A semiconductor plant grinds 300 mm wafers thin under a protective tape. Each wafer must then be stuck, inside a steel ring frame, onto a disc of dicing tape, freed of its grinding tape and labelled. Done by hand, thin wafers break. The plant needs a fully automatic wafer tape mounter, from open wafer cassette to filed frames.

The frames measure 400 mm outside, 380 over flats and 350 in the bore, and are 1.5 thick. Two frame cassettes stand ready, each with 25 slots at 10 mm pitch. The wafer cassette sits on standard load-port pins, 900 mm above the floor. Tape comes as 370 mm discs on a 390 mm liner, on cores of 76.2 mm bore. The site gives 400 V three-phase and air at 0.5 MPa. The machine works in a clean room and follows IEC 60204-1, with a stop button at every loading place.

About 20 machines a year are planned. The maker is a machine builder with machining, sheet-metal, welding, painting and assembly shops. It regularly buys castings, mouldings, extrusions, ceramics, rubber, gears and automation components.

| Target | Value |
|---|---|
| Output | at least 40 wafers/h |
| Wafer with grinding tape | 0.5 to 1.0 mm thick |
| Step between wafer and frame while taping | at most 0.1 mm |
| Wafer temperature while taping and peeling | 40 to 70 °C |
| Frames in stock | at least 80, about 0.3 kg each |
| Tape roll | up to 7 kg |
| Floor space, doors shut | 3.2 x 3.4 m |
| Height | at most 2.0 m |
| Mass | at most 2,200 kg |
| Site door | 2.0 m wide |
| Factory cost | at most €250,000 |

The designer's answer:

**What the wafer and the building demand**

1. **Cycle and loads.** Forty wafers an hour leaves 90 s for each, so taping, peeling and labelling need stations of their own that can work at once. The hands carry a frame, wafer and tape, which I take as 0.5 kg. The heavy loads are 80 frames (24 kg) and a 7 kg tape roll.

2. **Two lanes instead of one.** In one line, the frame stock (0.4 m), taping (0.9 m), peeling (0.9 m), filing (1.0 m) and wafer loading (1.15 m) add up to about 4.4 m, against the 3.4 m allowed. I fold the path into two lanes, 485 mm apart. Taping runs at 950 mm height; peeling runs at 1,235 mm, and labelling 25 mm higher. An overhead hand travels 1,030 mm across both lanes and reaches the loader.

3. **Three sections.** The whole machine can't pass a 2.0 m door. Loader, mounter and unloader therefore separate, and the transformer stands in its own floor box. The unloader docks against two tapped blocks, 880 mm apart.

**Carrying it without a slab**

4. **Welded angle frames.** A 50 mm steel slab under the mounter would weigh 1.15 x 1.9 x 0.05 x 7,850 = 858 kg, over a third of the mass limit. I use 60 x 8 angle for the bases and 50 x 5 for the cages. Thick plate goes where mechanisms stand: the 20 mm steel taping deck weighs 88 kg before its openings are cut. Its rail seats are milled after welding, when the distortion has happened.

**Getting wafer and frame level**

5. **A floating chuck.** Taped wafers vary by 0.5 mm. A fixed chuck set for the middle would leave a 0.25 mm step at either end of the range. The chuck stands on three springs instead. At rest its face is 0.5 mm below the frame's top, so a 0.5 mm wafer is level and a 1.0 mm wafer must sink 0.5 mm. The travel is 0.8 mm. The press cylinder's 314 x 0.5 = 157 N, against some 70 N of spring force beyond the chuck's weight, sinks the chuck until the frame takes the rest.

6. **Heat where it is needed.** Both tables have a 400 W heating plate under an aluminium chuck with a porous ceramic face. A phenolic dish separates the chuck from its table.

7. **A roller beam held at both ends.** The press beam is 445 mm long, 15 thick and 60 high. Cantilevered, with 157 N at 230 mm, its end would bend 157 x 230² x (3 x 445 − 230) / (6 x 69,000 x 270,000) = 0.08 mm. Held at both ends it bends 157 x 445³ / (48 x 69,000 x 270,000) = 0.02 mm. An outer cheek on its own leg is worth its cost against a 0.1 mm target.

8. **Table travel.** The table moves 500 mm, so the 370 mm disc passes completely under the roller with 130 mm for running in and out.

9. **Tape changes from the side.** The supply spindle stays cantilevered so that a roll slides on. A 7 kg roll and 1 kg of chucks 250 mm out, plus the spindle's own 2 kg, put about 25 N m on its 20 mm journal: 25,000 / 785 = 32 MPa, low for stainless steel 304.

**Peeling without lifting the wafer**

10. **A sharp fold.** A hot shoe seals a strip to the grinding tape. The strip then folds back over a blade by about 155 degrees, so the pull runs mostly along the wafer. Two cheeks hold the blade's ends, 2.5 mm over the table. Table and head share one 20 mm aluminium bed, so the sealing force closes inside it.

**Paying for servos only where positions vary**

11. **Frame filing.** The chute lift must find 25 slots and the transfer height, so it has a braked servo and ball screw. Its traverse has only two positions, 450 mm apart, so an air cylinder with end absorbers does it.

12. **Outfeed.** This arm travels 1,420 mm and stops at three places. A long servo axis would do it, but two places are the cylinder's ends and a small stopper cylinder makes the third, at the label printer. This serves the cost target.

13. **Frame stock.** Frames stand on a drawer that rises 267 mm. The lift is rated at 700 N; 100 frames take 30 x 9.81 = 294 N, leaving 406 N for the lift's own parts, which are still to be weighed.

14. **One hand, four times.** All four frame hands share one spine, one cup bracket and one cup. Four 12 mm lips at 0.08 MPa hold 4 x 113 x 0.08 = 36 N against a 5 N load.

**Making twenty a year**

- Frames: sawn steel S235 angle and hollow section, welded and painted. Ends stay square wherever they can.
- Covers and doors: 1.5 or 2 mm steel DC01, laser-cut and mostly folded, with hoods and windows of acrylic. No press tool is worth buying at 20 machines.
- Most precision pieces: aluminium 6061-T6, milled or laser-cut, with flat seats and drilled holes.
- Shafts and rollers: turned from stainless steel and aluminium. The silicone sleeves and the PTFE strip rollers are cut from extruded tube.
- Wafer contact: ceramic faces and fork, PEEK pads with silicone lips, a PEEK aligner chuck and a urethane presser tip.
- Bought: robot, linear units, cylinders, rails, screws, motors, valves, printer, lamp and electrics.

**Order of assembly**

1. Unloader and mounter: weld the bases, fit feet and floors, then bolt on the cages.
2. Unloader: stand, traverse, lift column, chute and pusher; then electrics, cassette stages, wall and hoods.
3. Mounter: stands, taping deck and table; then tape unit, stocker, frame arm and turnover arm.
4. Add the outfeed deck, peel table and head, overhead hand and printer.
5. Fit the control cabinet, doors and roof.
6. Build the loader and bolt it to the mounter.
7. Cables and tubes go into each section before its last covers. On site, dock, level, teach positions and thread the tape.

**Check against the brief**

| Target | Verdict |
|---|---|
| 40 wafers/h | To be tested, once each station's times are added up against 90 s |
| Wafers 0.5 to 1.0 mm | Met at the taping table: 0 to 0.5 mm sink, 0.8 available; handling to be tested |
| Step 0.1 mm | Missed once the roller has left the wafer: a 1.0 mm wafer then springs back to 0.5 mm proud, so the sunk chuck needs a lock, which isn't in the model yet. Under the roller: To be tested, above all near the wafer's edge, where the chuck may tilt |
| 40 to 70 °C | Missed as set up: the model still has the heaters set up for 80 °C, 10 °C too hot. Before release the controller must be set to keep both chucks at or below 70 °C; the wafer's own temperature, also under the hot shoe, is still to be tested |
| 80 frames | Room for 100; 80 take 235 N of the lift's 700 N, so its own parts must stay under 465 N |
| 7 kg roll | Met: 32 MPa in the journal, 64 if its shoulder doubles it, against a fatigue limit of about 200 MPa |
| Frame and tape sizes | Met in layout: seats for 380 mm flats, chucks for 76.2 mm cores, a 400 mm feed sleeve for the 390 mm liner |
| 3.2 x 3.4 m | Met: 2.8 x 3.0 m, without the site cable |
| 2.0 m high | Met: 1.81 m with feet fully out |
| 2,200 kg | Estimated at 1,800 kg; to be weighed |
| 2.0 m door | Met: the mounter is 1.73 m wide over its overhead beam and switch handle |
| Two cassettes, 25 slots | Met: slots lie 10 to 250 mm up a 340 mm lift stroke |
| Load port | Met: pins at 900 mm |
| 400 V, 0.5 MPa | Met in layout: a transformer feeds 200 V equipment; cylinder forces are rated at 0.5 MPa; the transformer's load is not yet summed |
| Stop buttons | Met at the cassettes, load port, tape and frame drawer, with five in all; reach from the label and strip reels to be tested, with a button added where it fails |
| IEC 60204-1 | To be tested as a whole; the isolator sits behind the transformer, so the 400 V side needs a lockable one too |
| Clean room | To be tested |
| €250,000 | Not costed; air axes, shared pieces and tool-free processes serve it |

Trade-offs I accept:

- The overhead axis runs above the wafers, so its seals matter. This stays open until particles are counted below it; too many, and it needs suction.
- The taping table's cable chain overhangs the deck and rests on its own link stops.
- The loader takes open cassettes only.
- The liner is wound on a bare spindle and must be drawn off by hand.

design.py (build123d, millimetres) builds the pieces and their assembly, and ends with product, the parts list, where each made piece names the folder of its shop programs. Its other words: bodies: what moves as one, the first standing still; joins: how the copies of a body hold; joints: a tree, each at 0 in the pose drawn; stops: copies that meet at the end of a range; couples: gears, screws, belts and cables; followers: pushed along until they touch; springs: their two ends; order: each copy with the way it comes from, and how far; show: about six seconds of the product at work; prop: only held or worked on; in_place: wound, tied or threaded where it sits; carries: the load of its use; yearly: how many are made in a year; spec: the ratings, loads, sizes and flows of such a product; drives: what moves each axis; tools: tool points with their payload; unit: two parts of one bought reducer or screw; harnesses: wires and cables with their ends, holds and runs, cut to length. Part 1 of 18:

FILE: design.py
"""Fully automatic 300 mm wafer tape mounter: unloader, mounter and wafer loader, with the unloader drawn off for shipping."""

import math
from collections import Counter
from functools import cache
from itertools import product as cross
from typing import NamedTuple

from build123d import *


# ---------------------------------------------------------------- How sizes are written

X, Y, Z = Vector(1, 0, 0), Vector(0, 1, 0), Vector(0, 0, 1)
ORIGIN = (0, 0, 0)
HERE = Location()
THREAD_PITCH = {3: 0.5, 4: 0.7, 5: 0.8, 6: 1, 8: 1.25, 10: 1.5, 16: 2}
CLEARANCE = {3: 3.4, 4: 4.5, 5: 5.5, 6: 6.6, 8: 9}
CAP_HEAD = {3: 5.5, 4: 7, 5: 8.5, 6: 10, 8: 13}  # ISO 4762
BUTTON_HEAD = {4: 7.6}  # ISO 7380
COUNTERBORE = {3: 6.5, 4: 8, 5: 10, 6: 11, 8: 15}
CAP, BUTTON, GRUB, EARTHING = "ISO4762", "ISO7380", "ISO4026", "earthing screw with captive toothed lock washer"
RETAINING, RETAINING_HEAD = "bearing retaining screw with locking patch, flat head 19.5,", (19.5, 3)
SCREW_LENGTHS = {  # the lengths that are kept in stock
    CAP: {3: (8,), 4: (8, 16, 60), 5: (8, 16, 20, 35, 70, 110), 6: (25,), 8: (20,)},
    BUTTON: {4: (8,)},
    RETAINING: {8: (10,)},
    GRUB: {5: (5,)},
    EARTHING: {5: (8,)},
}
SCREW_ROOM = 20  # free way behind a screw that is put in
GRUB_SUNK = 5  # of a set screw in a thick hub
SCREW_NAMES = {CAP: "Cap screw", BUTTON: "Button screw", GRUB: "Set screw", EARTHING: "Earth screw", RETAINING: "Retaining screw"}


class Span(NamedTuple):
    """The room that a piece takes in its section."""

    x0: float
    x1: float
    y0: float
    y1: float
    z0: float
    z1: float
    x = property(lambda s: (s.x0 + s.x1) / 2)
    y = property(lambda s: (s.y0 + s.y1) / 2)
    z = property(lambda s: (s.z0 + s.z1) / 2)
    low = property(lambda s: Vector(s.x0, s.y0, s.z0))
    size = property(lambda s: (s.x1 - s.x0, s.y1 - s.y0, s.z1 - s.z0))

    def xs(self, inset=0):
        return self.x0 + inset, self.x1 - inset

    def ys(self, inset=0):
        return self.y0 + inset, self.y1 - inset

    def zs(self, inset=0):
        return self.z0 + inset, self.z1 - inset

    def but(self, **faces):
        return self._replace(**faces)

    def inset(self, x=0, y=0, z=0):
        return Span(*self.xs(x), *self.ys(y), *self.zs(z))


class Screws(NamedTuple):
    """A set of like screws. The points lie on the joint face, way is where the shanks point, grip is what they clamp."""

    kind: str
    d: int
    length: int
    grip: float
    seats: tuple
    size = property(lambda s: f"M{s.d}x{s.length}")
    name = property(lambda s: f"{SCREW_NAMES[s.kind]} {s.size}")

    def on(self, *places):
        return self._replace(seats=tuple(place * seat for place in places for seat in self.seats))


class Tie(NamedTuple):
    """Where a bundle, d across, is tied to a face of a copy; out is the way that this face looks. Where no tie goes round, its mount is stuck on."""

    on: str
    at: tuple
    along: Vector
    out: Vector
    d: float
    stuck: bool


def about(middle, size):
    return middle - size / 2, middle + size / 2


def row(first, pitch, count):
    return tuple(first + k * pitch for k in range(count))


def grid(xs, ys, zs):
    return list(cross(*(v if isinstance(v, tuple) else (v,) for v in (xs, ys, zs))))


def square(pitch, z):
    return grid(about(0, pitch), about(0, pitch), z)


def diagonal(points):
    return [points[0], points[-1]]


def circle(d, count, z, start=45):
    turns = [math.radians(start + 360 * k / count) for k in range(count)]
    return [(d / 2 * math.cos(t), d / 2 * math.sin(t), z) for t in turns]


def facing(at, z_way, x_way=None):
    return Location(Plane(origin=at, z_dir=z_way, x_dir=x_way))


def shifts(xs=0, ys=0, zs=0):
    return [Pos(*point) for point in grid(xs, ys, zs)]


def flipped(at, axis):
    """Half a turn about an axis through a point."""
    return Pos(*at) * Location(ORIGIN, axis, 180) * Pos(*at).inverse()


def turns(x, y, count=2):
    """Even turns about the upright through x, y."""
    return [Pos(x, y) * Rot(0, 0, 360 * k / count) * Pos(-x, -y) for k in range(count)]


def each_of(places, inner):
    return [place * other for place in places for other in inner]


def screws(d, way, points, grip, bite=None, kind=CAP):
    length = next(n for n in SCREW_LENGTHS[kind][d] if n >= grip + (bite or 1.25 * d))
    return Screws(kind, d, length, grip, tuple(facing(point, way) for point in points))


def stud(d, length):
    """The threaded end of a piece that screws in by itself."""
    return Screws(CAP, d, length, 0, (facing(ORIGIN, -Z),))


def skin(span, face, t):
    """The layer of a span that lies at one face, such as "z1"."""
    other = face[0] + ("1" if face[1] == "0" else "0")
    return span.but(**{other: getattr(span, face) + (t if face[1] == "0" else -t)})


def corner(span):
    """Where the origin of a piece lies: the low corner of its span."""
    return Pos(span.low)


def datum(span):
    """The work plane on which section sizes give a piece that has this corner as its origin."""
    return Plane(origin=-span.low)


# ---------------------------------------------------------------- Sections and stock

# Each section has its own axes: x along its open face, y away from it, the origin under a corner post.
UNLOADER = Rot(0, 0, 90)
MOUNTER = UNLOADER * Pos(-700, 1600)  # where the mounter stands while the unloader is drawn off
FLOOR_Z, CAGE_Z, ROOF_Z = 120, 1750, 1800
ANGLE, ANGLE_T = 50, 5
BASE, BASE_T, FLOOR_T = 60, 8, 3
BASE_ZS = (FLOOR_Z - FLOOR_T - BASE, FLOOR_Z - FLOOR_T)
SILL_ZS, HEAD_ZS = (FLOOR_Z, FLOOR_Z + ANGLE), (CAGE_Z - ANGLE, CAGE_Z)
TUBE, TUBE_T, PEDESTAL_T = 50, 3, 4
RAIL_T, STAND_RAIL_T = 5, 6  # walls of the sections that are tapped for loaded screws
SHEET, PANE = 1.5, 5
POST = Span(0, ANGLE, 0, ANGLE, FLOOR_Z, CAGE_Z)
FOOT_INSET, FOOT_D, FOOT_H, FOOT_THREAD, FOOT_NUT_H = (BASE + BASE_T) / 2, 60, 104, 16, 14.8  # a foot levels by 5 each way
FOOT_PAD = Span(*about(0, BASE - BASE_T), *about(0, BASE - BASE_T), BASE_ZS[1] - BASE_T - 25, BASE_ZS[1] - BASE_T)
ROOF_SCREW = screws(5, -Z, [(0, 0, CAGE_Z)], ROOF_Z - CAGE_Z, 5)
# Film frame 300 and wafer 300
FRAME_D, FRAME_FLATS, FRAME_BORE, FRAME_T, FRAME_PIN = 400, 380, 350, 1.5, 3.2
FRAME_NOTCHES = ((86, 170.4, 60), (-76.2, 172, 30))  # x and y of the root, half angle
WAFER_D, WAFER_T = 300, 0.775
TAPED_WAFER_TS = (0.5, 1)  # thinnest and thickest, with the grinding tape
# Doors: x from the hinged edge, y out of the cage, z from the middle
DOOR_GAP, DOOR_OUT, DOOR_W, DOOR_INSET, DOOR_SWING, HOOD_SWING = 2, 27, 720, 14, 100, 90
HINGE_PIN, HINGE_H, HINGE_EYE = (-6, DOOR_OUT), 64, 28
DOOR_STOP, HOOD_STOP = Span(4.1, 13, 0, 2.5, *about(0, HINGE_H)), Span(4.1, 6, 0, 9, *about(0, HINGE_H))
UPPER_DOOR_ZS, LOWER_DOOR_ZS = (875, 1747), (60, 868)
PULL_CUT = Span(-13, 13, DOOR_OUT - SHEET, DOOR_OUT, -48, 48)
CATCH = Span(-22, 22, -7, 7, 0, DOOR_OUT - SHEET)
CATCH_SCREWS = screws(3, -Z, grid(about(0, 34), 0, 0), 4)
MAGNET_STUD = stud(8, 22)
# Shafts and posts that screw in by their own end
STUD = stud(10, 12)
# Profile rail 15: along x, seated on z = 0
RAIL_PITCH, RAIL_H, CARRIAGE_H, CARRIAGE_L, SHORT_CARRIAGE_L, BUFFER_ASIDE = 60, 15, 28, 61.4, 41, 14
LIGHT_PITCH = 2 * RAIL_PITCH  # on lightly loaded rails
DRAWER_RAIL_L = 340  # the dancer runs on the same rail
SHORT_CARRIAGE_SCREWS = screws(4, -Z, grid(0, about(0, 26), CARRIAGE_H), 12, 4)
CARRIAGE_SCREWS = screws(4, -Z, square(26, CARRIAGE_H), 12, 4)
# Ball screw 16 x 10 with support FK12 and end bearing 6000: along z, its shoulder on z = 0
SHAFT_K5, HOUSING_N7, PIN_FIT, LABEL_EDGE_FIT = 0.006, 0.015, 0.03, 0.045  # interference of bearing seats and pins
SCREW_LEAD, FIXED_SEAT, SERVO_SEAT, END_BEARING_D = 10, -12, -88, 26
FIXED_SCREWS = screws(4, -Z, circle(44, 4, FIXED_SEAT), 10)
NUT_SCREWS = screws(5, Z, circle(38, 4, 0), 10, 8)
SERVO_SCREWS = screws(5, Z, circle(70, 4, 0), 7.5, 8)
SERVO_HOUSING = Span(-42, 42, -33, 33, SERVO_SEAT, FIXED_SEAT)
SERVO_HOUSING_SCREWS = screws(5, -Y, diagonal(grid(about(0, 68), SERVO_HOUSING.y0, SERVO_HOUSING.zs(20))), 61, 8)
# Guided cylinder 20: it extends along z from the body's face on z = 0, and is screwed down toward -y
GUIDED_W, GUIDED_T, GUIDED_BODY, GUIDED_REACH, SHORT_STROKE, LONG_STROKE = 83, 36, 37, 16, 25, 150
GUIDED_RODS = grid(about(0, 54), 0, 0)
GUIDED_SCREWS = screws(5, -Y, diagonal(grid(about(0, 28), -GUIDED_T / 2, (-18, -42))), 28, 7)
GUIDED_TAPS = grid(about(0, 70), 0, GUIDED_REACH)
PORT_THREAD, PORT_DEPTH, GUIDED_PORT_INSET = 5, 5, 10  # air ports M5
GUIDED_PLATE_SCREWS = screws(5, -Z, GUIDED_TAPS, 10, 6)
# Ball-screw linear unit 60: along x from its motor end, seated on z = 0
UNIT_W, UNIT_H, UNIT_TOP, UNIT_END = 60, 40, 52, 75
UNIT_HOLE_D = 6  # its fixing holes lie far apart, and take up the scatter of their pitch
UNIT_SLIDER_SCREWS = screws(5, -Z, grid(about(0, 84), about(0, 44), UNIT_TOP), 10, 6)
# Spindle drive: along z, on the back face of its plate at z = 0; the gearhead's middle lies toward -y
GEAR_OFFSET, GEAR_SEAT = 15, -55
SPINDLE_HOUSING = Span(-40, 40, *about(-GEAR_OFFSET, 80), GEAR_SEAT, 0)
SPINDLE_BEARINGS = shifts(zs=(-12, -36))
GEAR_MOTOR_LEAD = (39, -GEAR_OFFSET, -125)
SPINDLE_SCREWS = screws(5, Z, diagonal(grid(about(0, 66), about(-GEAR_OFFSET, 66), 0)), 100, 10)
SHAFT_FLAT = 0.5
SPINDLE_GRUB = screws(5, -Y, [(0, 10 - SHAFT_FLAT, -45)], 0, 5, GRUB)
# Frame hand: the cups' lips lie on z = 0. They come down to the frame's seat, so that the frame pushes their spring holders in
HAND_SPINE = Span(-25, 25, -150, 150, 22, 30)
CUP_BRACKET = Span(-50, 50, 90, 185, HAND_SPINE.z1, HAND_SPINE.z1 + 4)
CUP_XS, CUP_Y, KNOB_Y, HAND_ADJUST = about(0, 84), 178, 105, 52
HAND_CUPS, HAND_KNOBS, HAND_ENDS = shifts(CUP_XS, (-CUP_Y, CUP_Y)), shifts(0, (-KNOB_Y, KNOB_Y), CUP_BRACKET.z1), turns(0, 0)
HAND_BAR = Span(-115, 115, -25, 25, HAND_SPINE.z1, HAND_SPINE.z1 + 10)
ADJUSTER_SCREW = screws(4, -Z, grid(HAND_SPINE.xs(-2.2), HAND_SPINE.y1 - 4, CUP_BRACKET.z1), 0, 8)  # their tips flank the spine, and keep the bracket square as it slides
HAND_UNION, CUP_PORT_Z = (HAND_SPINE.x1, -62, HAND_SPINE.z), 49  # a branch union shares out the vacuum
HAND_SHAFT_Z, HAND_SHAFT_D = 60, 16
HAND_SCREWS = screws(4, -Z, grid(0, about(0, 36), HAND_SPINE.z1), 10, 6)
SWIVEL_TABLE_SCREW = screws(4, Z, grid(about(0, 30), 0, HAND_SPINE.z1), 3.5, 8)
HAND_BLOCK = Span(-8, 8, -22, 22, HAND_BAR.z1, 78)
HAND_GRUB = screws(5, -Z, [(0, 0, HAND_BLOCK.z1 - GRUB_SUNK - SHAFT_FLAT)], 0, 5, GRUB)
LONG_BLOCKS, SHORT_BLOCKS = shifts((-105, 105)), shifts((-105, 35))
WAFER_PAD_SCREWS = screws(4, -Z, grid(0, about(0, 76), HAND_SPINE.z0), 8, 8)
PAD_THROTTLE, CUP_THROTTLE = 1, 0.3  # an uncovered pad leaves the cups on its line their vacuum, and open cups leave the pad its own
PAD_D, PAD_FACE, PAD_GROOVES, PAD_PORT = 100, FRAME_T, (14, 26, 38), (50, 0, 11)
LIP_RS, LIP_SEAT_Z = (42, 48), PAD_FACE + 3  # a soft lip stands out to z = 0, seals on a wafer of any thickness and folds into its groove
# Heated chuck: it stands on z = 0
CHUCK_D, CHUCK_RING_D, CHUCK_DISC_D, CHUCK_H, CHUCK_SEAT, HEATER_T = 304, 330, 290, 34.5, 10, 2
CHUCK_BOLTS, CHUCK_FLOOR = 270, 15
CHUCK_SCREWS = screws(5, Z, circle(CHUCK_BOLTS, 3, CHUCK_SEAT, 0), CHUCK_SEAT + CHUCK_FLOOR, 8)
HEATER_LEAD, SEAT_GROOVE_R = (0, 9, CHUCK_SEAT - HEATER_T), (FRAME_BORE + FRAME_FLATS) / 4
CHUCK_PROBE = circle(22, 1, CHUCK_SEAT, 22.5)  # the heater's thermocouple stands in a well of the chuck
# Valve manifold, drag chain and drives
MANIFOLD_SCREWS = screws(4, -Z, grid((-82, 42), 0, 0), 11, 5)
DRIVE_SCREWS = screws(4, -Z, grid(0, about(0, 158), 0), 3, 3)
DRIVE_FRONT, DRIVE_SOCKETS = 135, row(-54, 36, 4)  # supply, bus, encoder, motor
SUPPLY_SCREWS = screws(4, -Z, grid(about(0, 112), 0, 0), 2, 3)
STOP_HOLE = 22.5
VALVE_XS = row(-57, 11.5, 8)
MANIFOLD_PORTS, MANIFOLD_FEEDS, MANIFOLD_TERMINAL = grid(VALVE_XS, 40, (7, 16)), grid((-76, 42), 40, 11), (90, 0, 64)
BUFFER_D, BUFFER_STUD = 12, stud(5, 8)
# The moving end of a drag chain is a bracket that snaps over its last link and is screwed to a driver. Its axes: x toward the bend, z = 0 on the chain's back
END_T, END_XS, END_TIE_X, END_LINK_X, END_PITCH, END_HOLE_XS = 7, (-16, 32), 13, 18, 12, (-10, 0)
CHAIN_W, WIDE_CHAIN_W = 36, 50
CHAIN_END_SCREW = screws(4, Z, grid(0, about(0, END_PITCH), END_T), 2.5, 5)
DRIVER, DRIVER_REACHES = Span(*about(0, 20), *about(0, 8), 0, 60), (36, 48)  # a chain hangs at either reach
DRIVER_SCREW = screws(4, Z, grid(about(0, 10), 0, 0), 10, 6)
SENSOR_NOSE, SENSOR_TAIL, SENSOR_WELL = 2.5, 34, 18
EYE_STUD, EYE_TAIL = stud(6, 20), 5  #: it looks along -z, and its lock nut bears on z = 0
TIE_HOLE = 4.5
CHAIN_SLIT = 14  # between the halves of a split crossbar
# Interface board: its underside lies on z = 0; each socket has its poles, middle and turn
BOARD = Span(*about(0, 120), *about(0, 92), 0, 1.6)
BOARD_HOLES, BOARD_HOLE, BOARD_R, BOARD_SEAT_D, BOARD_SEAT_H = grid(about(0, 72), about(0, 48), 0), 3.2, 3, 9, 4
BOARD_SCREWS = screws(3, -Z, BOARD_HOLES, BOARD.z1)
BOARD_SOCKETS = {
    "J1": (2, -40, 40, 0), "J2": (5, -24, 40, 0), "J3": (4, -6, 40, 0), "J10": (6, 14, 40, 0), "J11": (7, 38, 40, 0), "J5": (9, 54, 0, 90), "J6": (9, -54, 0, 90),
    "J4": (9, 16, -40, 0), "J7": (4, -8, -40, 0), "J8": (4, -26, -40, 0), "J9": (2, 38, -40, 0), "J12": (6, -45, -40, 0),
}


def rail_screws(length, pitch=RAIL_PITCH):
    count = int((length - 12) // pitch) + 1
    return screws(4, -Z, grid(row(-pitch * (count - 1) / 2, pitch, count), 0, 0), 9.7, 6)


def unit_screws(stroke):
    return screws(5, -Z, grid((12, stroke + 2 * UNIT_END - 12), about(0, 40), 0), 27, 8)


def door_place(at, along, out):
    return facing(at, along.cross(out), along)


def swung(place, angle):
    return place * Pos(*HINGE_PIN) * Rot(0, 0, angle) * Pos(*HINGE_PIN).inverse()


def door_span(width, zs):
    return Span(0, width, DOOR_GAP, DOOR_OUT, *about(0, zs[1] - zs[0]))


def chain_screws(width):
    return screws(4, -Z, grid(10, about(0, width - 20), 0), 2.5, 5)


def moving_end(chain, size, runs):
    """Where the end bracket of a drag chain lies."""
    (_, high, radius), (lower, upper) = size, runs
    return chain * Pos(lower - upper - END_LINK_X, 0, 2 * radius + high)


def driver_place(bracket, way, reach):
    """The root of the bar that reaches over an end bracket."""
    return facing(bracket.position + Z * (END_T + DRIVER.y1) - way * reach, way, way.cross(Z))


def guided_ports(stroke, side):
    covered = stroke if stroke == PRESSER_STROKE else 0  # the presser's housing comes down over its cylinder, whose ports both lie at the cap end
    return grid(side * GUIDED_W / 2, 0, (-GUIDED_PORT_INSET - covered, GUIDED_PORT_INSET - GUIDED_BODY - stroke))


# ---------------------------------------------------------------- Unloader: base and floor

UNLOADER_W, UNLOADER_L, CABINET_D = 1100, 1000, 550
UNLOADER_TWIN = turns(UNLOADER_W / 2, UNLOADER_L / 2)
UNLOADER_BASE_SIDE = Span(0, BASE, 0, UNLOADER_L, *BASE_ZS)
UNLOADER_BASE_END = Span(BASE, UNLOADER_W - BASE, 0, BASE, *BASE_ZS)
FOOT_NOTCH = (30, 46)  # spanner room at the feet
UNLOADER_FLOOR = Span(1, UNLOADER_W - 1, 1, UNLOADER_L - 1, BASE_ZS[1], FLOOR_Z)
UNLOADER_FEET = shifts((FOOT_INSET, UNLOADER_W - FOOT_INSET), (FOOT_INSET, UNLOADER_L - FOOT_INSET))
STAND = Span(152, 740, 222, 522, FLOOR_Z, 590)
UNLOADER_BEARERS = each_of(turns(UNLOADER_W / 2, STAND.y), [Pos(0, STAND.y0)])
CABINET_SCREWS = screws(8, -Z, grid((28, UNLOADER_W - 28), (180, 368), BASE_ZS[1]) + grid((150, UNLOADER_W - 150), (28, UNLOADER_L - 28), BASE_ZS[1]), ANGLE_T + FLOOR_T, 8)
STAND_SCREWS = screws(8, -Z, grid(STAND.xs(80), STAND.ys(28), BASE_ZS[1]), ANGLE_T + FLOOR_T, 8)

# ---------------------------------------------------------------- Unloader: stand and traverse

STAND_TWIN = turns(STAND.x, STAND.y)
STAND_LEG = POST.but(z1=STAND.z1)
STAND_LONG = Span(*STAND.xs(ANGLE), STAND.y0, STAND.y0 + ANGLE, STAND.z1 - ANGLE, STAND.z1)
STAND_SILL = STAND_LONG.but(z0=FLOOR_Z, z1=FLOOR_Z + ANGLE)
STAND_RAILS = each_of([flipped((STAND.x, 0, (STAND_SILL.z + STAND_LONG.z) / 2), Y), HERE], STAND_TWIN)
STAND_SHORT = Span(STAND.x0, STAND.x0 + ANGLE, *STAND.ys(ANGLE), *STAND_LONG.zs())
STAND_SHORTS = each_of(STAND_TWIN, [HERE, Pos(0, 2 * STAND.y, 2 * STAND.z) * Rot(180, 0, 0)])
STAND_PAD = Span(STAND.x0, STAND.x0 + 90, *STAND.ys(), STAND.z1, STAND.z1 + 8)
STAND_PLATE = Span(*STAND.xs(), STAND.y0, 500, STAND_PAD.z1, 610)
STAND_PLATE_SCREWS = screws(5, -Z, grid(STAND.xs(70), (240, 424), STAND_PLATE.z0), 8.5, 7)
CASSETTE_XS = about(UNLOADER_W / 2, 450)
TRAVERSE_STROKE = CASSETTE_XS[1] - CASSETTE_XS[0]
TRAVERSE = Span(0, 750, 279, 395, STAND_PLATE.z1, 674)
TRAVERSE_LUGS = (185, 620)
TRAVERSE_SCREWS = screws(6, -Z, grid(TRAVERSE_LUGS, TRAVERSE.ys(-12), TRAVERSE.z0), 16, 9)
TRAVERSE_SLIDER = Span(530, 670, *TRAVERSE.ys(2), TRAVERSE.z1 + 0.05, 715)
ABSORBER_BLOCK = Span(30, 60, 285, 358, TRAVERSE.z1, 712)
ABSORBERS = turns(TRAVERSE.x, ABSORBER_BLOCK.y)
ABSORBER_SCREWS = screws(5, -Z, grid(ABSORBER_BLOCK.x, ABSORBER_BLOCK.ys(9), TRAVERSE.z1), 27, 8).on(*ABSORBERS)
ABSORBER_AXIS = (ABSORBER_BLOCK.x0, ABSORBER_BLOCK.y, 696)
ABSORBER_STROKE, ABSORBER_NOSE = 15, TRAVERSE_SLIDER.x0 - TRAVERSE_STROKE - ABSORBER_BLOCK.x0  # at each cassette the slider has pushed a rod home and stands on its stop collar
ABSORBER_SEATS = each_of(ABSORBERS, [facing(ABSORBER_AXIS, X)])
ABSORBER_RODS = [ABSORBER_SEATS[0] * Pos(0, 0, ABSORBER_STROKE), ABSORBER_SEATS[1]]
TRAVERSE_PORTS = grid(TRAVERSE.x1 + 14, (305, 335, 365), 628)  # two throttles and the relief port that draws off dust
TRAVERSE_LEAD = (330, TRAVERSE.y1 + 2, 660)
CHAIN_Y = 470
TRAVERSE_CHAIN = Pos(375, CHAIN_Y, STAND_PLATE.z1)
TRAVERSE_CHAIN_SIZE, TRAVERSE_CHAIN_RUNS = (WIDE_CHAIN_W, 22, 38), (265, 36)
TRAVERSE_CHAIN_END = moving_end(TRAVERSE_CHAIN, TRAVERSE_CHAIN_SIZE, TRAVERSE_CHAIN_RUNS)
TRAVERSE_CHAIN_SCREWS, TRAVERSE_END_SCREWS = chain_screws(TRAVERSE_CHAIN_SIZE[0]).on(TRAVERSE_CHAIN), CHAIN_END_SCREW.on(TRAVERSE_CHAIN_END)
STAND_WINDOW = Span(255, 325, 436, 480, *STAND_PLATE.zs())


def corners(span):
    """Places for four angle posts, heels outward."""
    return [Pos(x, y) * Rot(0, 0, 90 * k) for k, (x, y) in enumerate([(span.x0, span.y0), (span.x1, span.y0), (span.x1, span.y1), (span.x0, span.y1)])]


# ---------------------------------------------------------------- Unloader: lift column

LIFT_STROKE, LIFT_THREAD, LIFT_RAIL_L = 340, 577, 580
LIFT_RANGE = (-5, LIFT_STROKE + 5)
LIFT_BASE = Span(493, 632, 118, 496, TRAVERSE_SLIDER.z1, 727)
LIFT_BASE_SCREWS = screws(6, -Z, grid((580, 620), TRAVERSE_SLIDER.ys(16), LIFT_BASE.z0), 12, 8)
COLUMN_FOOT = Span(495, 565, 263, 418, LIFT_BASE.z1, 779)
COLUMN_FRONT = COLUMN_FOOT.but(y1=COLUMN_FOOT.y0 + 12, z0=COLUMN_FOOT.z1, z1=1368)
COLUMN_SIDE = COLUMN_FRONT.but(x1=COLUMN_FOOT.x0 + 10, y0=COLUMN_FRONT.y1, y1=COLUMN_FOOT.y1)
COLUMN_BACK = COLUMN_FRONT.but(x0=COLUMN_SIDE.x1, y0=COLUMN_FOOT.y1 - 12, y1=COLUMN_FOOT.y1)
COLUMN_CAP = COLUMN_FOOT.but(z0=COLUMN_FRONT.z1, z1=COLUMN_FRONT.z1 + 12)
COLUMN_YS = (COLUMN_FRONT.y, COLUMN_BACK.y)
COLUMN_SCREWS = screws(5, Z, grid(COLUMN_FOOT.xs(5), COLUMN_YS, COLUMN_FOOT.z1), 58, 10)
COLUMN_CAP_SCREWS = screws(5, -Z, grid(COLUMN_FOOT.x + 20, COLUMN_YS, COLUMN_CAP.z0), 12, 8)
COLUMN_SIDE_SCREWS = screws(5, X, grid(COLUMN_SIDE.x1, COLUMN_BACK.y, row(831, 121, 5)), 4, 8)
LIFT_SCREW_AT = (532, 335, COLUMN_FOOT.z1 - FIXED_SEAT)
LIFT_SCREW = Pos(*LIFT_SCREW_AT)
LIFT_SCREW_END = LIFT_SCREW * Pos(0, 0, LIFT_THREAD)
LIFT_FIXED_SCREWS = FIXED_SCREWS.on(LIFT_SCREW)
LIFT_RAIL = facing((536, COLUMN_FRONT.y0, 1075), -Y, Z)
LIFT_RAIL_SCREWS = rail_screws(LIFT_RAIL_L).on(LIFT_RAIL)
LIFT_CARRIAGES = each_of([LIFT_RAIL], shifts((-223, -145)))
LIFT_CARRIAGE_SCREWS = screws(4, -Z, square(26, CARRIAGE_H), 3.5, 4).on(*LIFT_CARRIAGES)
BELT_CENTRES, BELT_PITCH, BELT_TOOTH, BELT_ZS, PULLEY_TEETH, PULLEY_D = 175, 5, 3, (738, 747), 20, 31
SCREW_PULLEY = Pos(*LIFT_SCREW_AT[:2], BELT_ZS[0])
PULLEY_GRUB = screws(5, -X, [(10 - SHAFT_FLAT, 0, 4.5)], 0, 5, GRUB).on(*turns(0, 0, 4)[1::2])  # on two flats of the screw's end
SCREW_PULLEY_GRUBS = PULLEY_GRUB.on(SCREW_PULLEY)
MOTOR_CHEEK = Span(499, 509, LIFT_BASE.y0, 227, LIFT_BASE.z1, 772)
MOTOR_CHEEKS = shifts((0, 56))
MOTOR_DECK = MOTOR_CHEEK.but(x1=565, z0=MOTOR_CHEEK.z1, z1=778)
MOTOR_DECK_SCREWS = screws(4, -Z, grid(MOTOR_CHEEK.x, MOTOR_CHEEK.ys(12), LIFT_BASE.z1), 51, 8).on(*MOTOR_CHEEKS)
LIFT_MOTOR_AT = (LIFT_SCREW_AT[0], LIFT_SCREW_AT[1] - BELT_CENTRES, MOTOR_DECK.z1)
LIFT_MOTOR = facing(LIFT_MOTOR_AT, -Z, -X)
SMALL_SERVO_SCREWS = screws(4, Z, circle(46, 2, 0), 5, 5)
LIFT_MOTOR_SCREWS = SMALL_SERVO_SCREWS.on(LIFT_MOTOR)
TRAVERSE_FLAG = Span(LIFT_BASE.x1, LIFT_BASE.x1 + 2, 100, 150, LIFT_BASE.z0, 768)
TRAVERSE_FLAG_SCREWS = screws(4, -X, grid(LIFT_BASE.x1, (128, 142), LIFT_BASE.z), 2, 6)
LIFT_SENSORS = [facing((507, COLUMN_FRONT.y0, z), -Y, Z) for z in (800, 865, 1305)]
SENSOR_SCREW = screws(3, -Z, grid(about(0, 30), 0, 0), 3, 5)
LIFT_SENSOR_SCREWS = SENSOR_SCREW.on(*LIFT_SENSORS)
CHAIN_TAB = Span(COLUMN_FOOT.x0 - 3, COLUMN_FOOT.x0, 404, 500, 1028, 1064)
CHAIN_TAB_SCREWS = screws(4, X, grid(CHAIN_TAB.x1, COLUMN_BACK.y, CHAIN_TAB.zs(8)), 3, 5)
LIFT_CHAIN_Y, LIFT_CHAIN_SIZE, LIFT_CHAIN_RUNS = 462, (CHAIN_W, 15, 25), (245, 14)
LIFT_CHAIN = facing((CHAIN_TAB.x1, LIFT_CHAIN_Y, 1045), X, -Z)
LIFT_CHAIN_END = moving_end(LIFT_CHAIN, LIFT_CHAIN_SIZE, LIFT_CHAIN_RUNS)
LIFT_CHAIN_SCREWS, LIFT_END_SCREWS = chain_screws(LIFT_CHAIN_SIZE[0]).on(LIFT_CHAIN), CHAIN_END_SCREW.on(LIFT_CHAIN_END)
# Chute and pusher
CHUTE_X, CHUTE_Z, PUSH_STROKE = CASSETTE_XS[1], 895, 560
LIFT_ARM = Span(509, CHUTE_X + 30, 223, COLUMN_FRONT.y0 - CARRIAGE_H, 798, 969)
ARM_TOP = 847
LIFT_LINK = Span(567, 577, LIFT_ARM.y1, 400, 803, ARM_TOP - 8)
LIFT_LINK_SCREWS = screws(5, Y, grid(LIFT_LINK.x, LIFT_LINK.y0, LIFT_LINK.zs(9)), 6, 10)
LINK_TOE = LIFT_LINK.but(y0=295, y1=325, z0=781)
LINK_TAIL = LIFT_LINK.but(y0=LIFT_LINK.y1, y1=LIFT_CHAIN_Y + 20)
LIFT_BUFFERS = [
    facing((COLUMN_FOOT.x1, LINK_TOE.y, LINK_TOE.z0 + LIFT_RANGE[0] - BUFFER_D / 2), X),
    facing((COLUMN_BACK.x1, COLUMN_BACK.y, ARM_TOP + LIFT_RANGE[1] + BUFFER_D / 2), X),
]
LIFT_FLAG = Span(503, LIFT_ARM.x0, LIFT_ARM.y1 - 2, LIFT_ARM.y1, 803, 963)
NUT_BLOCK = Span(507, LIFT_LINK.x0, *about(LIFT_SCREW_AT[1], 60), 815, LIFT_LINK.z1)
NUT_BLOCK_SCREWS = screws(5, -X, grid(NUT_BLOCK.x1, NUT_BLOCK.ys(7), NUT_BLOCK.z), 10, 10)
LIFT_NUT = Pos(*LIFT_SCREW_AT[:2], NUT_BLOCK.z0) * Rot(0, 0, 90)
LIFT_NUT_SCREWS = NUT_SCREWS.on(LIFT_NUT)
REAR_ARM = Span(LIFT_LINK.x1, 900, 385, 397, 811, LIFT_LINK.z1)
REAR_ARM_SCREWS = screws(5, X, grid(REAR_ARM.x0, REAR_ARM.y, REAR_ARM.zs(7)), 4, 8)
CHUTE_PLATE = Span(*about(CHUTE_X, 414), 300, 420, LIFT_LINK.z1, ARM_TOP)
CHUTE_PLATE_SCREWS = screws(5, -Z, grid((620, 880), REAR_ARM.y, CHUTE_PLATE.z0), 8, 8)
CHUTE_SIDES = turns(CHUTE_X, 367)
CHUTE_RAIL = Span(CHUTE_X + FRAME_FLATS / 2 + 1, CHUTE_X + FRAME_FLATS / 2 + 11, *about(367, 354), 885, 907)  # as far apart as frame slots 300, with rollers in place of ledges
CHUTE_POST = Span(*CHUTE_RAIL.xs(), *about(367, 130), ARM_TOP, CHUTE_RAIL.z0)
CHUTE_RAIL_SCREW = screws(4, -Z, grid(CHUTE_RAIL.x, about(367, 40), ARM_TOP), 54, 5)
CHUTE_RAIL_SCREWS = CHUTE_RAIL_SCREW.on(*CHUTE_SIDES)
CHUTE_ROLLER_POINTS = grid(CHUTE_RAIL.x0, row(207, 40, 9), CHUTE_Z - 5)
CHUTE_LEAD_IN, CHUTE_LEAD_ANGLE = 3, 30  # for a frame that comes from above
SMALL_FRAME_FLATS = 276  # film frame 200, for which the rails are moved to a second pair of holes
SMALL_FRAME_SCREWS = CHUTE_RAIL_SCREW.on(*each_of(CHUTE_SIDES, [Pos((SMALL_FRAME_FLATS - FRAME_FLATS) / 2, 0)]))
PUSHER_BASE = Span(*about(CHUTE_X, 60), -135, 530, ARM_TOP, ARM_TOP + 8)
PUSHER_BASE_SCREWS = screws(4, -Z, diagonal(grid(about(CHUTE_X, 36), (LIFT_ARM.y, 340), ARM_TOP)), 2.5, 5)
PUSHER = PUSHER_BASE.but(z0=PUSHER_BASE.z1, z1=889)
PUSHER_END = 21
PUSHER_SHAFTS = [(CHUTE_X - 20, PUSHER.y0, 878), (CHUTE_X + 20, PUSHER.y0, 868)]
PUSHER_SCREWS = screws(4, -Z, grid(about(CHUTE_X, 22), PUSHER.ys(10), PUSHER.z0), 10, 6)
PUSHER_PORTS, PUSHER_LEAD = grid(PUSHER.x0, (PUSHER.y1 - 15, PUSHER.y1 - 6), 866), (PUSHER.x0, PUSHER.y1 - 10, 878)
PUSHER_SLIDER = Span(*PUSHER.xs(), -113, -53, PUSHER.z0 + 3, 890)
PUSHER_PLATE = Span(*PUSHER.xs(), -118, 28, PUSHER_SLIDER.z1, 893)
PUSHER_PLATE_SCREWS = screws(4, -Z, grid(CHUTE_X, PUSHER_SLIDER.ys(14), PUSHER_PLATE.z0), 3, 5)
PUSHER_FINGER = Span(*PUSHER.xs(), 12, PUSHER_PLATE.y1, PUSHER_PLATE.z1, 902)  # it ends 4 inside the cassette, and passes under the frame in the next slot
PUSHER_FINGER_SCREWS = screws(3, -Z, grid(about(CHUTE_X, 36), PUSHER_FINGER.y, PUSHER_FINGER.z0), 5, 3)

# ---------------------------------------------------------------- Unloader: cabinet and bench

CABINET = Span(0, UNLOADER_W, 0, CABINET_D, FLOOR_Z, CAGE_Z)
CABINET_TWIN = turns(CABINET.x, CABINET.y)
CABINET_POSTS = corners(CABINET)
CABINET_HEAD = Span(*CABINET.xs(ANGLE), 0, ANGLE, *HEAD_ZS)
CABINET_SILL = CABINET_HEAD.but(z0=SILL_ZS[0], z1=SILL_ZS[1])
CABINET_SILLS = [*UNLOADER_TWIN, Pos(0, CABINET_D - ANGLE_T)]
SHELF_Z, BENCH_Z = 1410, 810
CABINET_SIDE_RAIL = Span(0, ANGLE, *CABINET.ys(ANGLE), *HEAD_ZS)
CABINET_SIDE_RAILS = CABINET_TWIN + each_of(CABINET_TWIN, [Pos(0, 0, SHELF_Z - CAGE_Z) * flipped((0, CABINET.y, CAGE_Z), X - Z)])
RAIL_TAB = Span(0, ANGLE, ANGLE, ANGLE + 6, HEAD_ZS[0] - 42, HEAD_ZS[0])
RAIL_TABS = shifts(ys=(0, CABINET_D - 2 * ANGLE - 6))
SHELF_RAIL = Span(*CABINET.xs(ANGLE_T), 25, ANGLE, SHELF_Z - ANGLE, SHELF_Z)
POST_SHOE = Span(0, ANGLE, ANGLE, 205, *SILL_ZS)
REAR_SHOE = flipped((0, CABINET.y, FLOOR_Z), X + Z)  # the same piece, lying on its other leg
CATCH_ZS = (245, 1300)
CATCH_TAB = Span(UNLOADER_W - ANGLE_T, UNLOADER_W, ANGLE, 80, *about(CATCH_ZS[0], 46))
CATCH_TABS = shifts(zs=(0, CATCH_ZS[1] - CATCH_ZS[0]))
UNLOADER_CATCHES = [facing((UNLOADER_W, 70, z), X, Z) for z in CATCH_ZS]
UNLOADER_CATCH_SCREWS = CATCH_SCREWS.on(*UNLOADER_CATCHES)
BENCH = Span(0, UNLOADER_W, CABINET_D, UNLOADER_L, FLOOR_Z, BENCH_Z)
BENCH_RAIL = Span(*BENCH.xs(ANGLE), CABINET_D - ANGLE_T, CABINET_D + 35, BENCH_Z - 40, BENCH_Z)
BENCH_LOW = -190
BENCH_RAILS = [*turns(BENCH.x, (BENCH_RAIL.y0 + BENCH.y1) / 2), Pos(0, 0, BENCH_LOW)]
BENCH_SIDE = Span(0, 40, CABINET_D, UNLOADER_L - ANGLE, *BENCH_RAIL.zs())
BENCH_SIDES = each_of(turns(BENCH.x, BENCH_SIDE.y), shifts(zs=(0, BENCH_LOW)))
BENCH_TOP = BENCH.but(z0=BENCH_Z, z1=BENCH_Z + 6)
WALL = Span(0, UNLOADER_W, CABINET_D, CABINET_D + 15 + SHEET, BENCH_TOP.z1 + 1, CAGE_Z - 2)
WALL_BATTEN = Span(10, 40, CABINET_D, WALL.y1 - SHEET, *WALL.zs(10))
WALL_BATTENS = shifts((0, UNLOADER_W - 50))
WALL_SCREWS = screws(4, -Y, grid(WALL.xs(25), WALL_BATTEN.y1, WALL.zs(140)), SHEET, 6, BUTTON)
WALL_OPENING = Span(*WALL.xs(110), *WALL.ys(), WALL.z0, 1206)
UNLOADER_STOP = facing((800, WALL.y1, 1320), Y)

# ---------------------------------------------------------------- Unloader: air and electrics

UNLOADER_MANIFOLD = Pos(850, 168, FLOOR_Z)
UNLOADER_MANIFOLD_SCREWS = MANIFOLD_SCREWS.on(UNLOADER_MANIFOLD)
BULKHEAD = Span(0, 145, 0, 40, 0, 305)
BULKHEAD_SCREWS = screws(5, -Z, grid(BULKHEAD.xs(20), 25, 0), 3, 3)
BULKHEAD_UNIONS, BULKHEAD_SOCKETS = grid(118, 0, (50, 100, 150, 220, 270)), grid(50, 0, (70, 150, 265))
UNLOADER_BULKHEAD = Pos(900, 335, FLOOR_Z)
UNLOADER_BULKHEAD_SCREWS = BULKHEAD_SCREWS.on(UNLOADER_BULKHEAD)
EARTH_LUG = 1
UNLOADER_EARTH = screws(5, -Z, [(1000, 440, FLOOR_Z)], EARTH_LUG, 5, EARTHING)
DRIVE_PANEL = Span(170, 930, 620, 660, 205, 570)
PANEL_FOOT = Span(DRIVE_PANEL.x0 - 40, DRIVE_PANEL.x0, *about(642, 70), FLOOR_Z, 290)
PANEL_FEET = turns(DRIVE_PANEL.x, PANEL_FOOT.y)
PANEL_FOOT_SCREWS = screws(5, -Z, grid(PANEL_FOOT.x0 + 15, PANEL_FOOT.ys(15), FLOOR_Z), 3, 3).on(*PANEL_FEET)
DRIVE_PANEL_SCREWS = screws(5, X, grid(DRIVE_PANEL.x0, PANEL_FOOT.y, (225, 270)), 3, 5).on(*PANEL_FEET)
UNLOADER_DRIVE = facing((300, DRIVE_PANEL.y0 + 3, 460), Y, X)
UNLOADER_DRIVE_SCREWS = DRIVE_SCREWS.on(UNLOADER_DRIVE)
PANEL_DUCT = Span(260, 840, DRIVE_PANEL.y0 - 25, DRIVE_PANEL.y0, 265, 325)
PANEL_DUCT_SCREWS = screws(4, Y, grid((292, 812), PANEL_DUCT.y1, PANEL_DUCT.z), 2, 4, BUTTON)
RELAY_PLATE = Span(100, 500, 555, 585, BENCH_Z + BENCH_LOW, 790)
RELAY_PLATE_SCREWS = screws(5, -Z, grid(RELAY_PLATE.xs(90), 566, RELAY_PLATE.z0), 2, 6)
UNLOADER_BOARD = facing((289, RELAY_PLATE.y1 + BOARD_SEAT_H, 736), Y, -X)
UNLOADER_BOARD_SCREWS = BOARD_SCREWS.on(UNLOADER_BOARD)
RELAY_SLOT = Span(210, 385, RELAY_PLATE.y1 - 2, RELAY_PLATE.y1, 632, 648)
SHELF = Span(*CABINET.xs(ANGLE + 1), 0, CABINET_D - 10, SHELF_Z, SHELF_Z + 4)
SHELF_SCREWS = screws(4, -Z, grid(CABINET.xs(58), CABINET.ys(SHELF_RAIL.y), SHELF_Z), 4, 4, BUTTON)
SHELF_DUCT = Span(66, 742, 10, 50, SHELF.z1, 1477)
SHELF_DUCT_SCREWS = screws(4, -Z, grid(SHELF_DUCT.xs(32), 18, SHELF.z1), 2, 4, BUTTON)
MODULE_PLATE = Span(373, 700, 120, 170, SHELF.z1, 1685)
MODULE_PLATE_SCREWS = screws(5, -Z, grid(MODULE_PLATE.xs(30), 150, SHELF.z1), 2, 4)
AMPLIFIERS = [facing((x, MODULE_PLATE.y0, z), -Y, X) for x, z in ((465, 1642), (420, 1522))]
AMPLIFIER_JACKS, JACK_L = grid((-24, 0, 24), -23, 42) + [(-24, -23, 16)], 10
AMPLIFIER_SCREW = screws(3, -Z, grid(about(0, 82), 0, 0), 2, 3)
AMPLIFIER_SCREWS = AMPLIFIER_SCREW.on(*AMPLIFIERS)
SHELF_SUPPLIES = [facing((630, MODULE_PLATE.y0, z), -Y, X) for z in (1528, 1615)]
SHELF_SUPPLY_SCREWS = SUPPLY_SCREWS.on(*SHELF_SUPPLIES)
VISION_BOX = Span(560, 860, 230, 520, SHELF.z1, 1632)
VISION_BOX_SCREWS = screws(4, -Z, grid(VISION_BOX.xs(-8), VISION_BOX.y, SHELF.z1), 2, 4)
TERMINAL_GUARD = Span(745, 1030, 12, 190, 1532, 1535)
GUARD_POSTS = grid((758, 968), 20, SHELF.z1) + grid(968, 175, SHELF.z1)
TERMINAL_GUARD_SCREWS = screws(4, -Z, [(x, y, TERMINAL_GUARD.z0) for x, y, _ in GUARD_POSTS], 3, 5, BUTTON)
SHELF_TERMINALS = Pos(890, 75, SHELF.z1)
TERMINAL_SCREW = screws(4, -Z, grid(about(0, 170), 0, 0), 2, 3)
SHELF_TERMINAL_SCREWS = TERMINAL_SCREW.on(SHELF_TERMINALS)
MONITOR = Span(110, 520, 535, WALL.y1 - SHEET - 1, 1425, 1697)
MONITOR_BACK = Span(150, 480, 500, MONITOR.y0, 1525, 1685)
MONITOR_STAND = Span(262, 364, 440, MONITOR_BACK.y0, SHELF.z1, 1640)
MONITOR_STAND_SCREWS = screws(5, -Z, grid(MONITOR_STAND.xs(18), 460, SHELF.z1), 3, 4)
MONITOR_SCREWS = screws(4, Y, grid(about(MONITOR_STAND.x, 75), MONITOR_BACK.y0, about(1590, 75)), 3, 5)  # VESA 75

# ---------------------------------------------------------------- Unloader: cassette stages, hoods and covers

STAGE = Span(*about(CASSETTE_XS[0], 420), 570, 985, 865, 875)
STAGES = shifts((0, TRAVERSE_STROKE))
CASSETTE_SENSOR_POINTS = grid(CASSETTE_XS, 640, STAGE.z1 - SENSOR_NOSE)
STAGE_RISER = Span(STAGE.x0, STAGE.x0 + 16, *STAGE.ys(10), BENCH_TOP.z1, STAGE.z0)
STAGE_GUIDE = Span(STAGE.x0, STAGE.x0 + 40, *STAGE.ys(4), STAGE.z1, STAGE.z1 + 24)
STAGE_GUIDES = each_of(STAGES, turns(STAGE.x, STAGE.y))
STAGE_GUIDE_SCREWS = screws(5, -Z, grid(STAGE.x0 + 7, STAGE.ys(60), STAGE.z0), 19, 10).on(*STAGE_GUIDES)
# The cassette stands against a stepped stop, over two posts at the stage's front; its lowest slot lies 30 above the stage
STAGE_STOP = Span(*about(STAGE.x, 304), STAGE.y0, STAGE_GUIDE.y0 + 10, STAGE.z1, STAGE.z1 + 10)
STAGE_STEP = STAGE_STOP.but(x0=STAGE_STOP.x0 + 26, x1=STAGE_STOP.x0 + 66, z1=STAGE.z1 + 24)
STAGE_POST = Span(*about(0, 40), STAGE.y0, STAGE.y0 + 20, BENCH_TOP.z1, STAGE.z0)
STAGE_POSTS = each_of(STAGES, shifts(STAGE_STOP.xs(12)))
STAGE_STOP_SCREWS = screws(5, -Z, [(0, STAGE_STOP.y, STAGE.z0)], 14, 6).on(*STAGE_POSTS)

STAGE_SKIRT = Span(*BENCH.xs(STAGE.x0 - SHEET), WALL.y1 + 0.5, STAGE.y1 + 3.5, BENCH_TOP.z1 + 0.5, STAGE.z1)  # it shuts the room under the stages
STAGE_SKIRT_SCREWS = screws(4, X, grid(STAGE.x0, STAGE.ys(30), STAGE_RISER.z), SHEET, 6, BUTTON).on(*turns(BENCH.x, STAGE.y))
# Hoods, in door axes
HOOD_Z, HOOD_W, HOOD_D, HOOD_H = 1045, 448, 435, 330
HOOD_STILE = Span(0, 3, DOOR_GAP, 55, -130, 130)
HOOD_FRONT = Span(HOOD_STILE.x1, HOOD_W, 14, HOOD_D, *about(0, HOOD_H))
HOOD_TOP = Span(*HOOD_FRONT.xs(), DOOR_GAP, HOOD_D, *about(0, PANE))
HOOD_LID = Pos(0, 0, (HOOD_H + PANE) / 2)
HOOD_SCREW = screws(4, -X, grid(HOOD_STILE.x1, 42, about(0, 100)), PANE, 3, BUTTON)
HOOD_GRIP = facing((HOOD_W - 40, HOOD_D, 0), Y, Z)
GRIP_PITCH = 100
GRIP_SCREW = screws(4, Z, grid(about(0, GRIP_PITCH), 0, 0), 5, 7)
HOOD_HINGES = shifts(zs=about(0, 160))
LEFT_HOOD, RIGHT_HOOD = door_place((100, WALL.y1, HOOD_Z), X, Y), door_place((UNLOADER_W - 100, WALL.y1, HOOD_Z), -X, Y)
LEFT_HOOD_SCREWS, RIGHT_HOOD_SCREWS = HOOD_SCREW.on(LEFT_HOOD), HOOD_SCREW.on(RIGHT_HOOD)
LEFT_GRIP_SCREWS, RIGHT_GRIP_SCREWS = GRIP_SCREW.on(LEFT_HOOD * HOOD_GRIP), GRIP_SCREW.on(RIGHT_HOOD * HOOD_GRIP)
HOOD_SENSOR_POINTS = grid(WALL.xs(101), WALL.y1 - SHEET, (1048, 1078))
HINGE_BACKING = Pos(77, WALL.y1 - SHEET, HOOD_Z - 80 - CATCH_TAB.size[2] / 2) * Rot(0, 0, -90)  # the same tab as behind the door catches
HINGE_BACKINGS = shifts((0, UNLOADER_W - 184), 0, (0, 160))
# A magnet on the hood's top holds on the steel wall; z = 0 is that top, y = 0 the wall
HOOD_MAGNET, HOOD_CATCH = Span(-24, 24, 0, 28, 0, 14), Pos(HOOD_W - 63, 0, PANE / 2)
HOOD_MAGNET_SCREW = screws(4, Z, grid(about(0, 32), 19, 0), PANE, 7)
# The magnet is coded: the switch above it opens the guard loop before the hood has turned one degree
GUARD_SWITCH, GUARD_SOCKET = Span(-13, 13, 0, 22, HOOD_MAGNET.z1 + 2, 64), (0, 0, 55)
GUARD_SWITCH_SCREW = screws(4, Y, grid(0, 0, (24, 40)), SHEET, 6, BUTTON)
HOOD_CATCHES = [Pos((hood * Pos(HOOD_CATCH.position.X, 0)).position + Z * (HOOD_H / 2 + PANE)) for hood in (LEFT_HOOD, RIGHT_HOOD)]
HOOD_SWITCH_SCREWS = GUARD_SWITCH_SCREW.on(*HOOD_CATCHES)
LEFT_MAGNET_SCREWS, RIGHT_MAGNET_SCREWS = (HOOD_MAGNET_SCREW.on(place) for place in HOOD_CATCHES)
BENCH_FRONT = Span(0, UNLOADER_W, UNLOADER_L, UNLOADER_L + SHEET, 60, BENCH_TOP.z1)
BENCH_FRONT_SCREWS = screws(4, -Y, grid(BENCH.xs(25), UNLOADER_L, (220, 720)), SHEET, 5, BUTTON)
BENCH_END = Span(UNLOADER_W, UNLOADER_W + SHEET, CABINET_D + 2, UNLOADER_L, *BENCH_FRONT.zs())
BENCH_ENDS = shifts((0, -UNLOADER_W - SHEET))
BENCH_END_SCREWS = screws(4, -X, grid(UNLOADER_W, BENCH_SIDE.ys(30), (BENCH_Z - 25, BENCH_Z - 25 + BENCH_LOW)), SHEET, 5, BUTTON).on(*turns(BENCH.x, BENCH_SIDE.y))
UNLOADER_DOOR_ZS = (LOWER_DOOR_ZS[0], UPPER_DOOR_ZS[1])
UNLOADER_DOOR_PAN = door_span(CABINET_D - DOOR_INSET + 18, UNLOADER_DOOR_ZS)
UNLOADER_DOOR_Z = sum(UNLOADER_DOOR_ZS) / 2
UNLOADER_DOOR = door_place((UNLOADER_W, CABINET_D - DOOR_INSET, UNLOADER_DOOR_Z), -Y, X)
UNLOADER_HINGES = each_of([UNLOADER_DOOR], shifts(zs=about(0, 1200)))
UNLOADER_PULLS = [Pos(276, 0, 1668 - UNLOADER_DOOR_Z) * Rot(0, 90, 0), Pos(432, 0, 715 - UNLOADER_DOOR_Z)]
NEAR_DOOR, NEAR_CATCH = door_place((0, CABINET_D - DOOR_INSET, UNLOADER_DOOR_Z), -Y, -X), facing((0, 90, 148), -X)
OPEN_NEAR_DOOR, NEAR_HINGES = swung(NEAR_DOOR, DOOR_SWING), shifts(zs=about(0, 1200))
MOUNTER_HINGE_ZS = (255, 720, 1170, 1560)
UNLOADER_ROOF = Span(-4, UNLOADER_W + DOOR_OUT, -22, WALL.y1 + 4, CAGE_Z + 1, ROOF_Z)
UNLOADER_SPACERS = shifts(row(190, 360, 3), 25) + shifts(CABINET.x, CABINET.y1 - 25)
UNLOADER_ROOF_SCREWS = ROOF_SCREW.on(*UNLOADER_SPACERS)

# ---------------------------------------------------------------- Mounter: base, floor and stands

CAGE = Span(0, 1150, 0, 1900, FLOOR_Z, CAGE_Z)
CAGE_TWIN = turns(CAGE.x, CAGE.y)
MOUNT_X, PICK_Y, STOCK_Y, TABLE_Z = 810, 1070, 1546, 950  # the mount lane
OUT_X, TRANSFER_Z = UNLOADER_W - CHUTE_X, CHUTE_Z + LIFT_STROKE  # the outfeed lane meets the chute when the unloader is docked, roof edge to roof edge
MOUNTER_BASE_SIDE = Span(0, BASE, *CAGE.ys(), *BASE_ZS)
MOUNTER_BASE_END = Span(*CAGE.xs(BASE), 0, BASE, *BASE_ZS)
MOUNTER_BEARERS = shifts(ys=(165, 425, 1255, 1545, 1690))
MOUNTER_FLOOR = Span(*CAGE.xs(1), *CAGE.ys(1), BASE_ZS[1], FLOOR_Z)
MOUNTER_FEET = shifts(CAGE.xs(FOOT_INSET), (FOOT_INSET, CAGE.y, CAGE.y1 - FOOT_INSET))
CAGE_SCREWS = screws(8, -Z, grid(28, (*CAGE.ys(130), 850), BASE_ZS[1]), ANGLE_T + FLOOR_T, 8).on(*CAGE_TWIN)
LEG_SHOE = Span(-TUBE / 2, 65, *about(0, TUBE), FLOOR_Z, FLOOR_Z + 8)
LEG_SCREW = screws(8, -Z, [(46, 0, BASE_ZS[1])], 8 + FLOOR_T, 8)


def leg_places(span):
    """Four legs, their shoes pointing inward."""
    return [Pos(x, y) * Rot(0, 0, 180 * k) for k, x in enumerate(span.xs(TUBE / 2)) for y in span.ys(TUBE / 2)]


def angle_legs(span):
    """The same four legs in angle, heels outward."""
    return [corners(span)[k] for k in (0, 3, 1, 2)]


def leg_span(span):
    return Span(*about(0, TUBE), *about(0, TUBE), LEG_SHOE.z1, span.z1)


def cross_rail(span):
    return Span(*span.xs(TUBE), span.y0, span.y0 + TUBE, span.z1 - TUBE, span.z1)


def side_rail(span):
    return Span(span.x0, span.x0 + TUBE, *span.ys(TUBE), span.z1 - TUBE, span.z1)


TABLE_STAND = Span(600, 1098, 430, 1310, FLOOR_Z, 735)
TABLE_STAND_TWIN = turns(TABLE_STAND.x, TABLE_STAND.y)
TABLE_CROSS_RAIL, TABLE_SIDE_RAIL = cross_rail(TABLE_STAND), side_rail(TABLE_STAND)
VALVE_SHELF = Span(*TABLE_STAND.xs(), 485, 800, 520, 523)
TABLE_SIDE_RAILS = each_of(TABLE_STAND_TWIN, shifts(zs=(0, VALVE_SHELF.z0 - TABLE_STAND.z1)))
TABLE_STAND_SCREWS = LEG_SCREW.on(*leg_places(TABLE_STAND))
VALVE_SHELF_SCREWS = screws(5, -Z, grid(TABLE_STAND.xs(25), VALVE_SHELF.y, VALVE_SHELF.z0), 3, 4)
MOUNTER_MANIFOLDS = shifts(765, (535, 700), VALVE_SHELF.z1)
MOUNTER_MANIFOLD_SCREWS = MANIFOLD_SCREWS.on(*MOUNTER_MANIFOLDS)
VALVE_DUCT = Span(905, 945, *VALVE_SHELF.ys(5), VALVE_SHELF.z1, 623)
VALVE_DUCT_SCREWS = screws(4, -Z, grid(VALVE_DUCT.x, VALVE_DUCT.ys(30), VALVE_SHELF.z1), 2, 4, BUTTON)
OUT_STAND = Span(125, 480, TABLE_STAND.y0 - STAND_SHORT.size[1] - ANGLE, 1600, FLOOR_Z, 550)
OUT_STAND_TWIN = turns(OUT_STAND.x, OUT_STAND.y)
OUT_CROSS_RAIL, OUT_SIDE_RAIL = cross_rail(OUT_STAND), side_rail(OUT_STAND)
OUT_FRONT_RAIL = OUT_CROSS_RAIL.but(x1=OUT_CROSS_RAIL.x0 + CABINET_SIDE_RAIL.size[1])
OUTRIGGER_SIDE = OUT_SIDE_RAIL.but(x0=OUT_FRONT_RAIL.x1, x1=OUT_FRONT_RAIL.x1 + TUBE, y1=TABLE_STAND.y0)
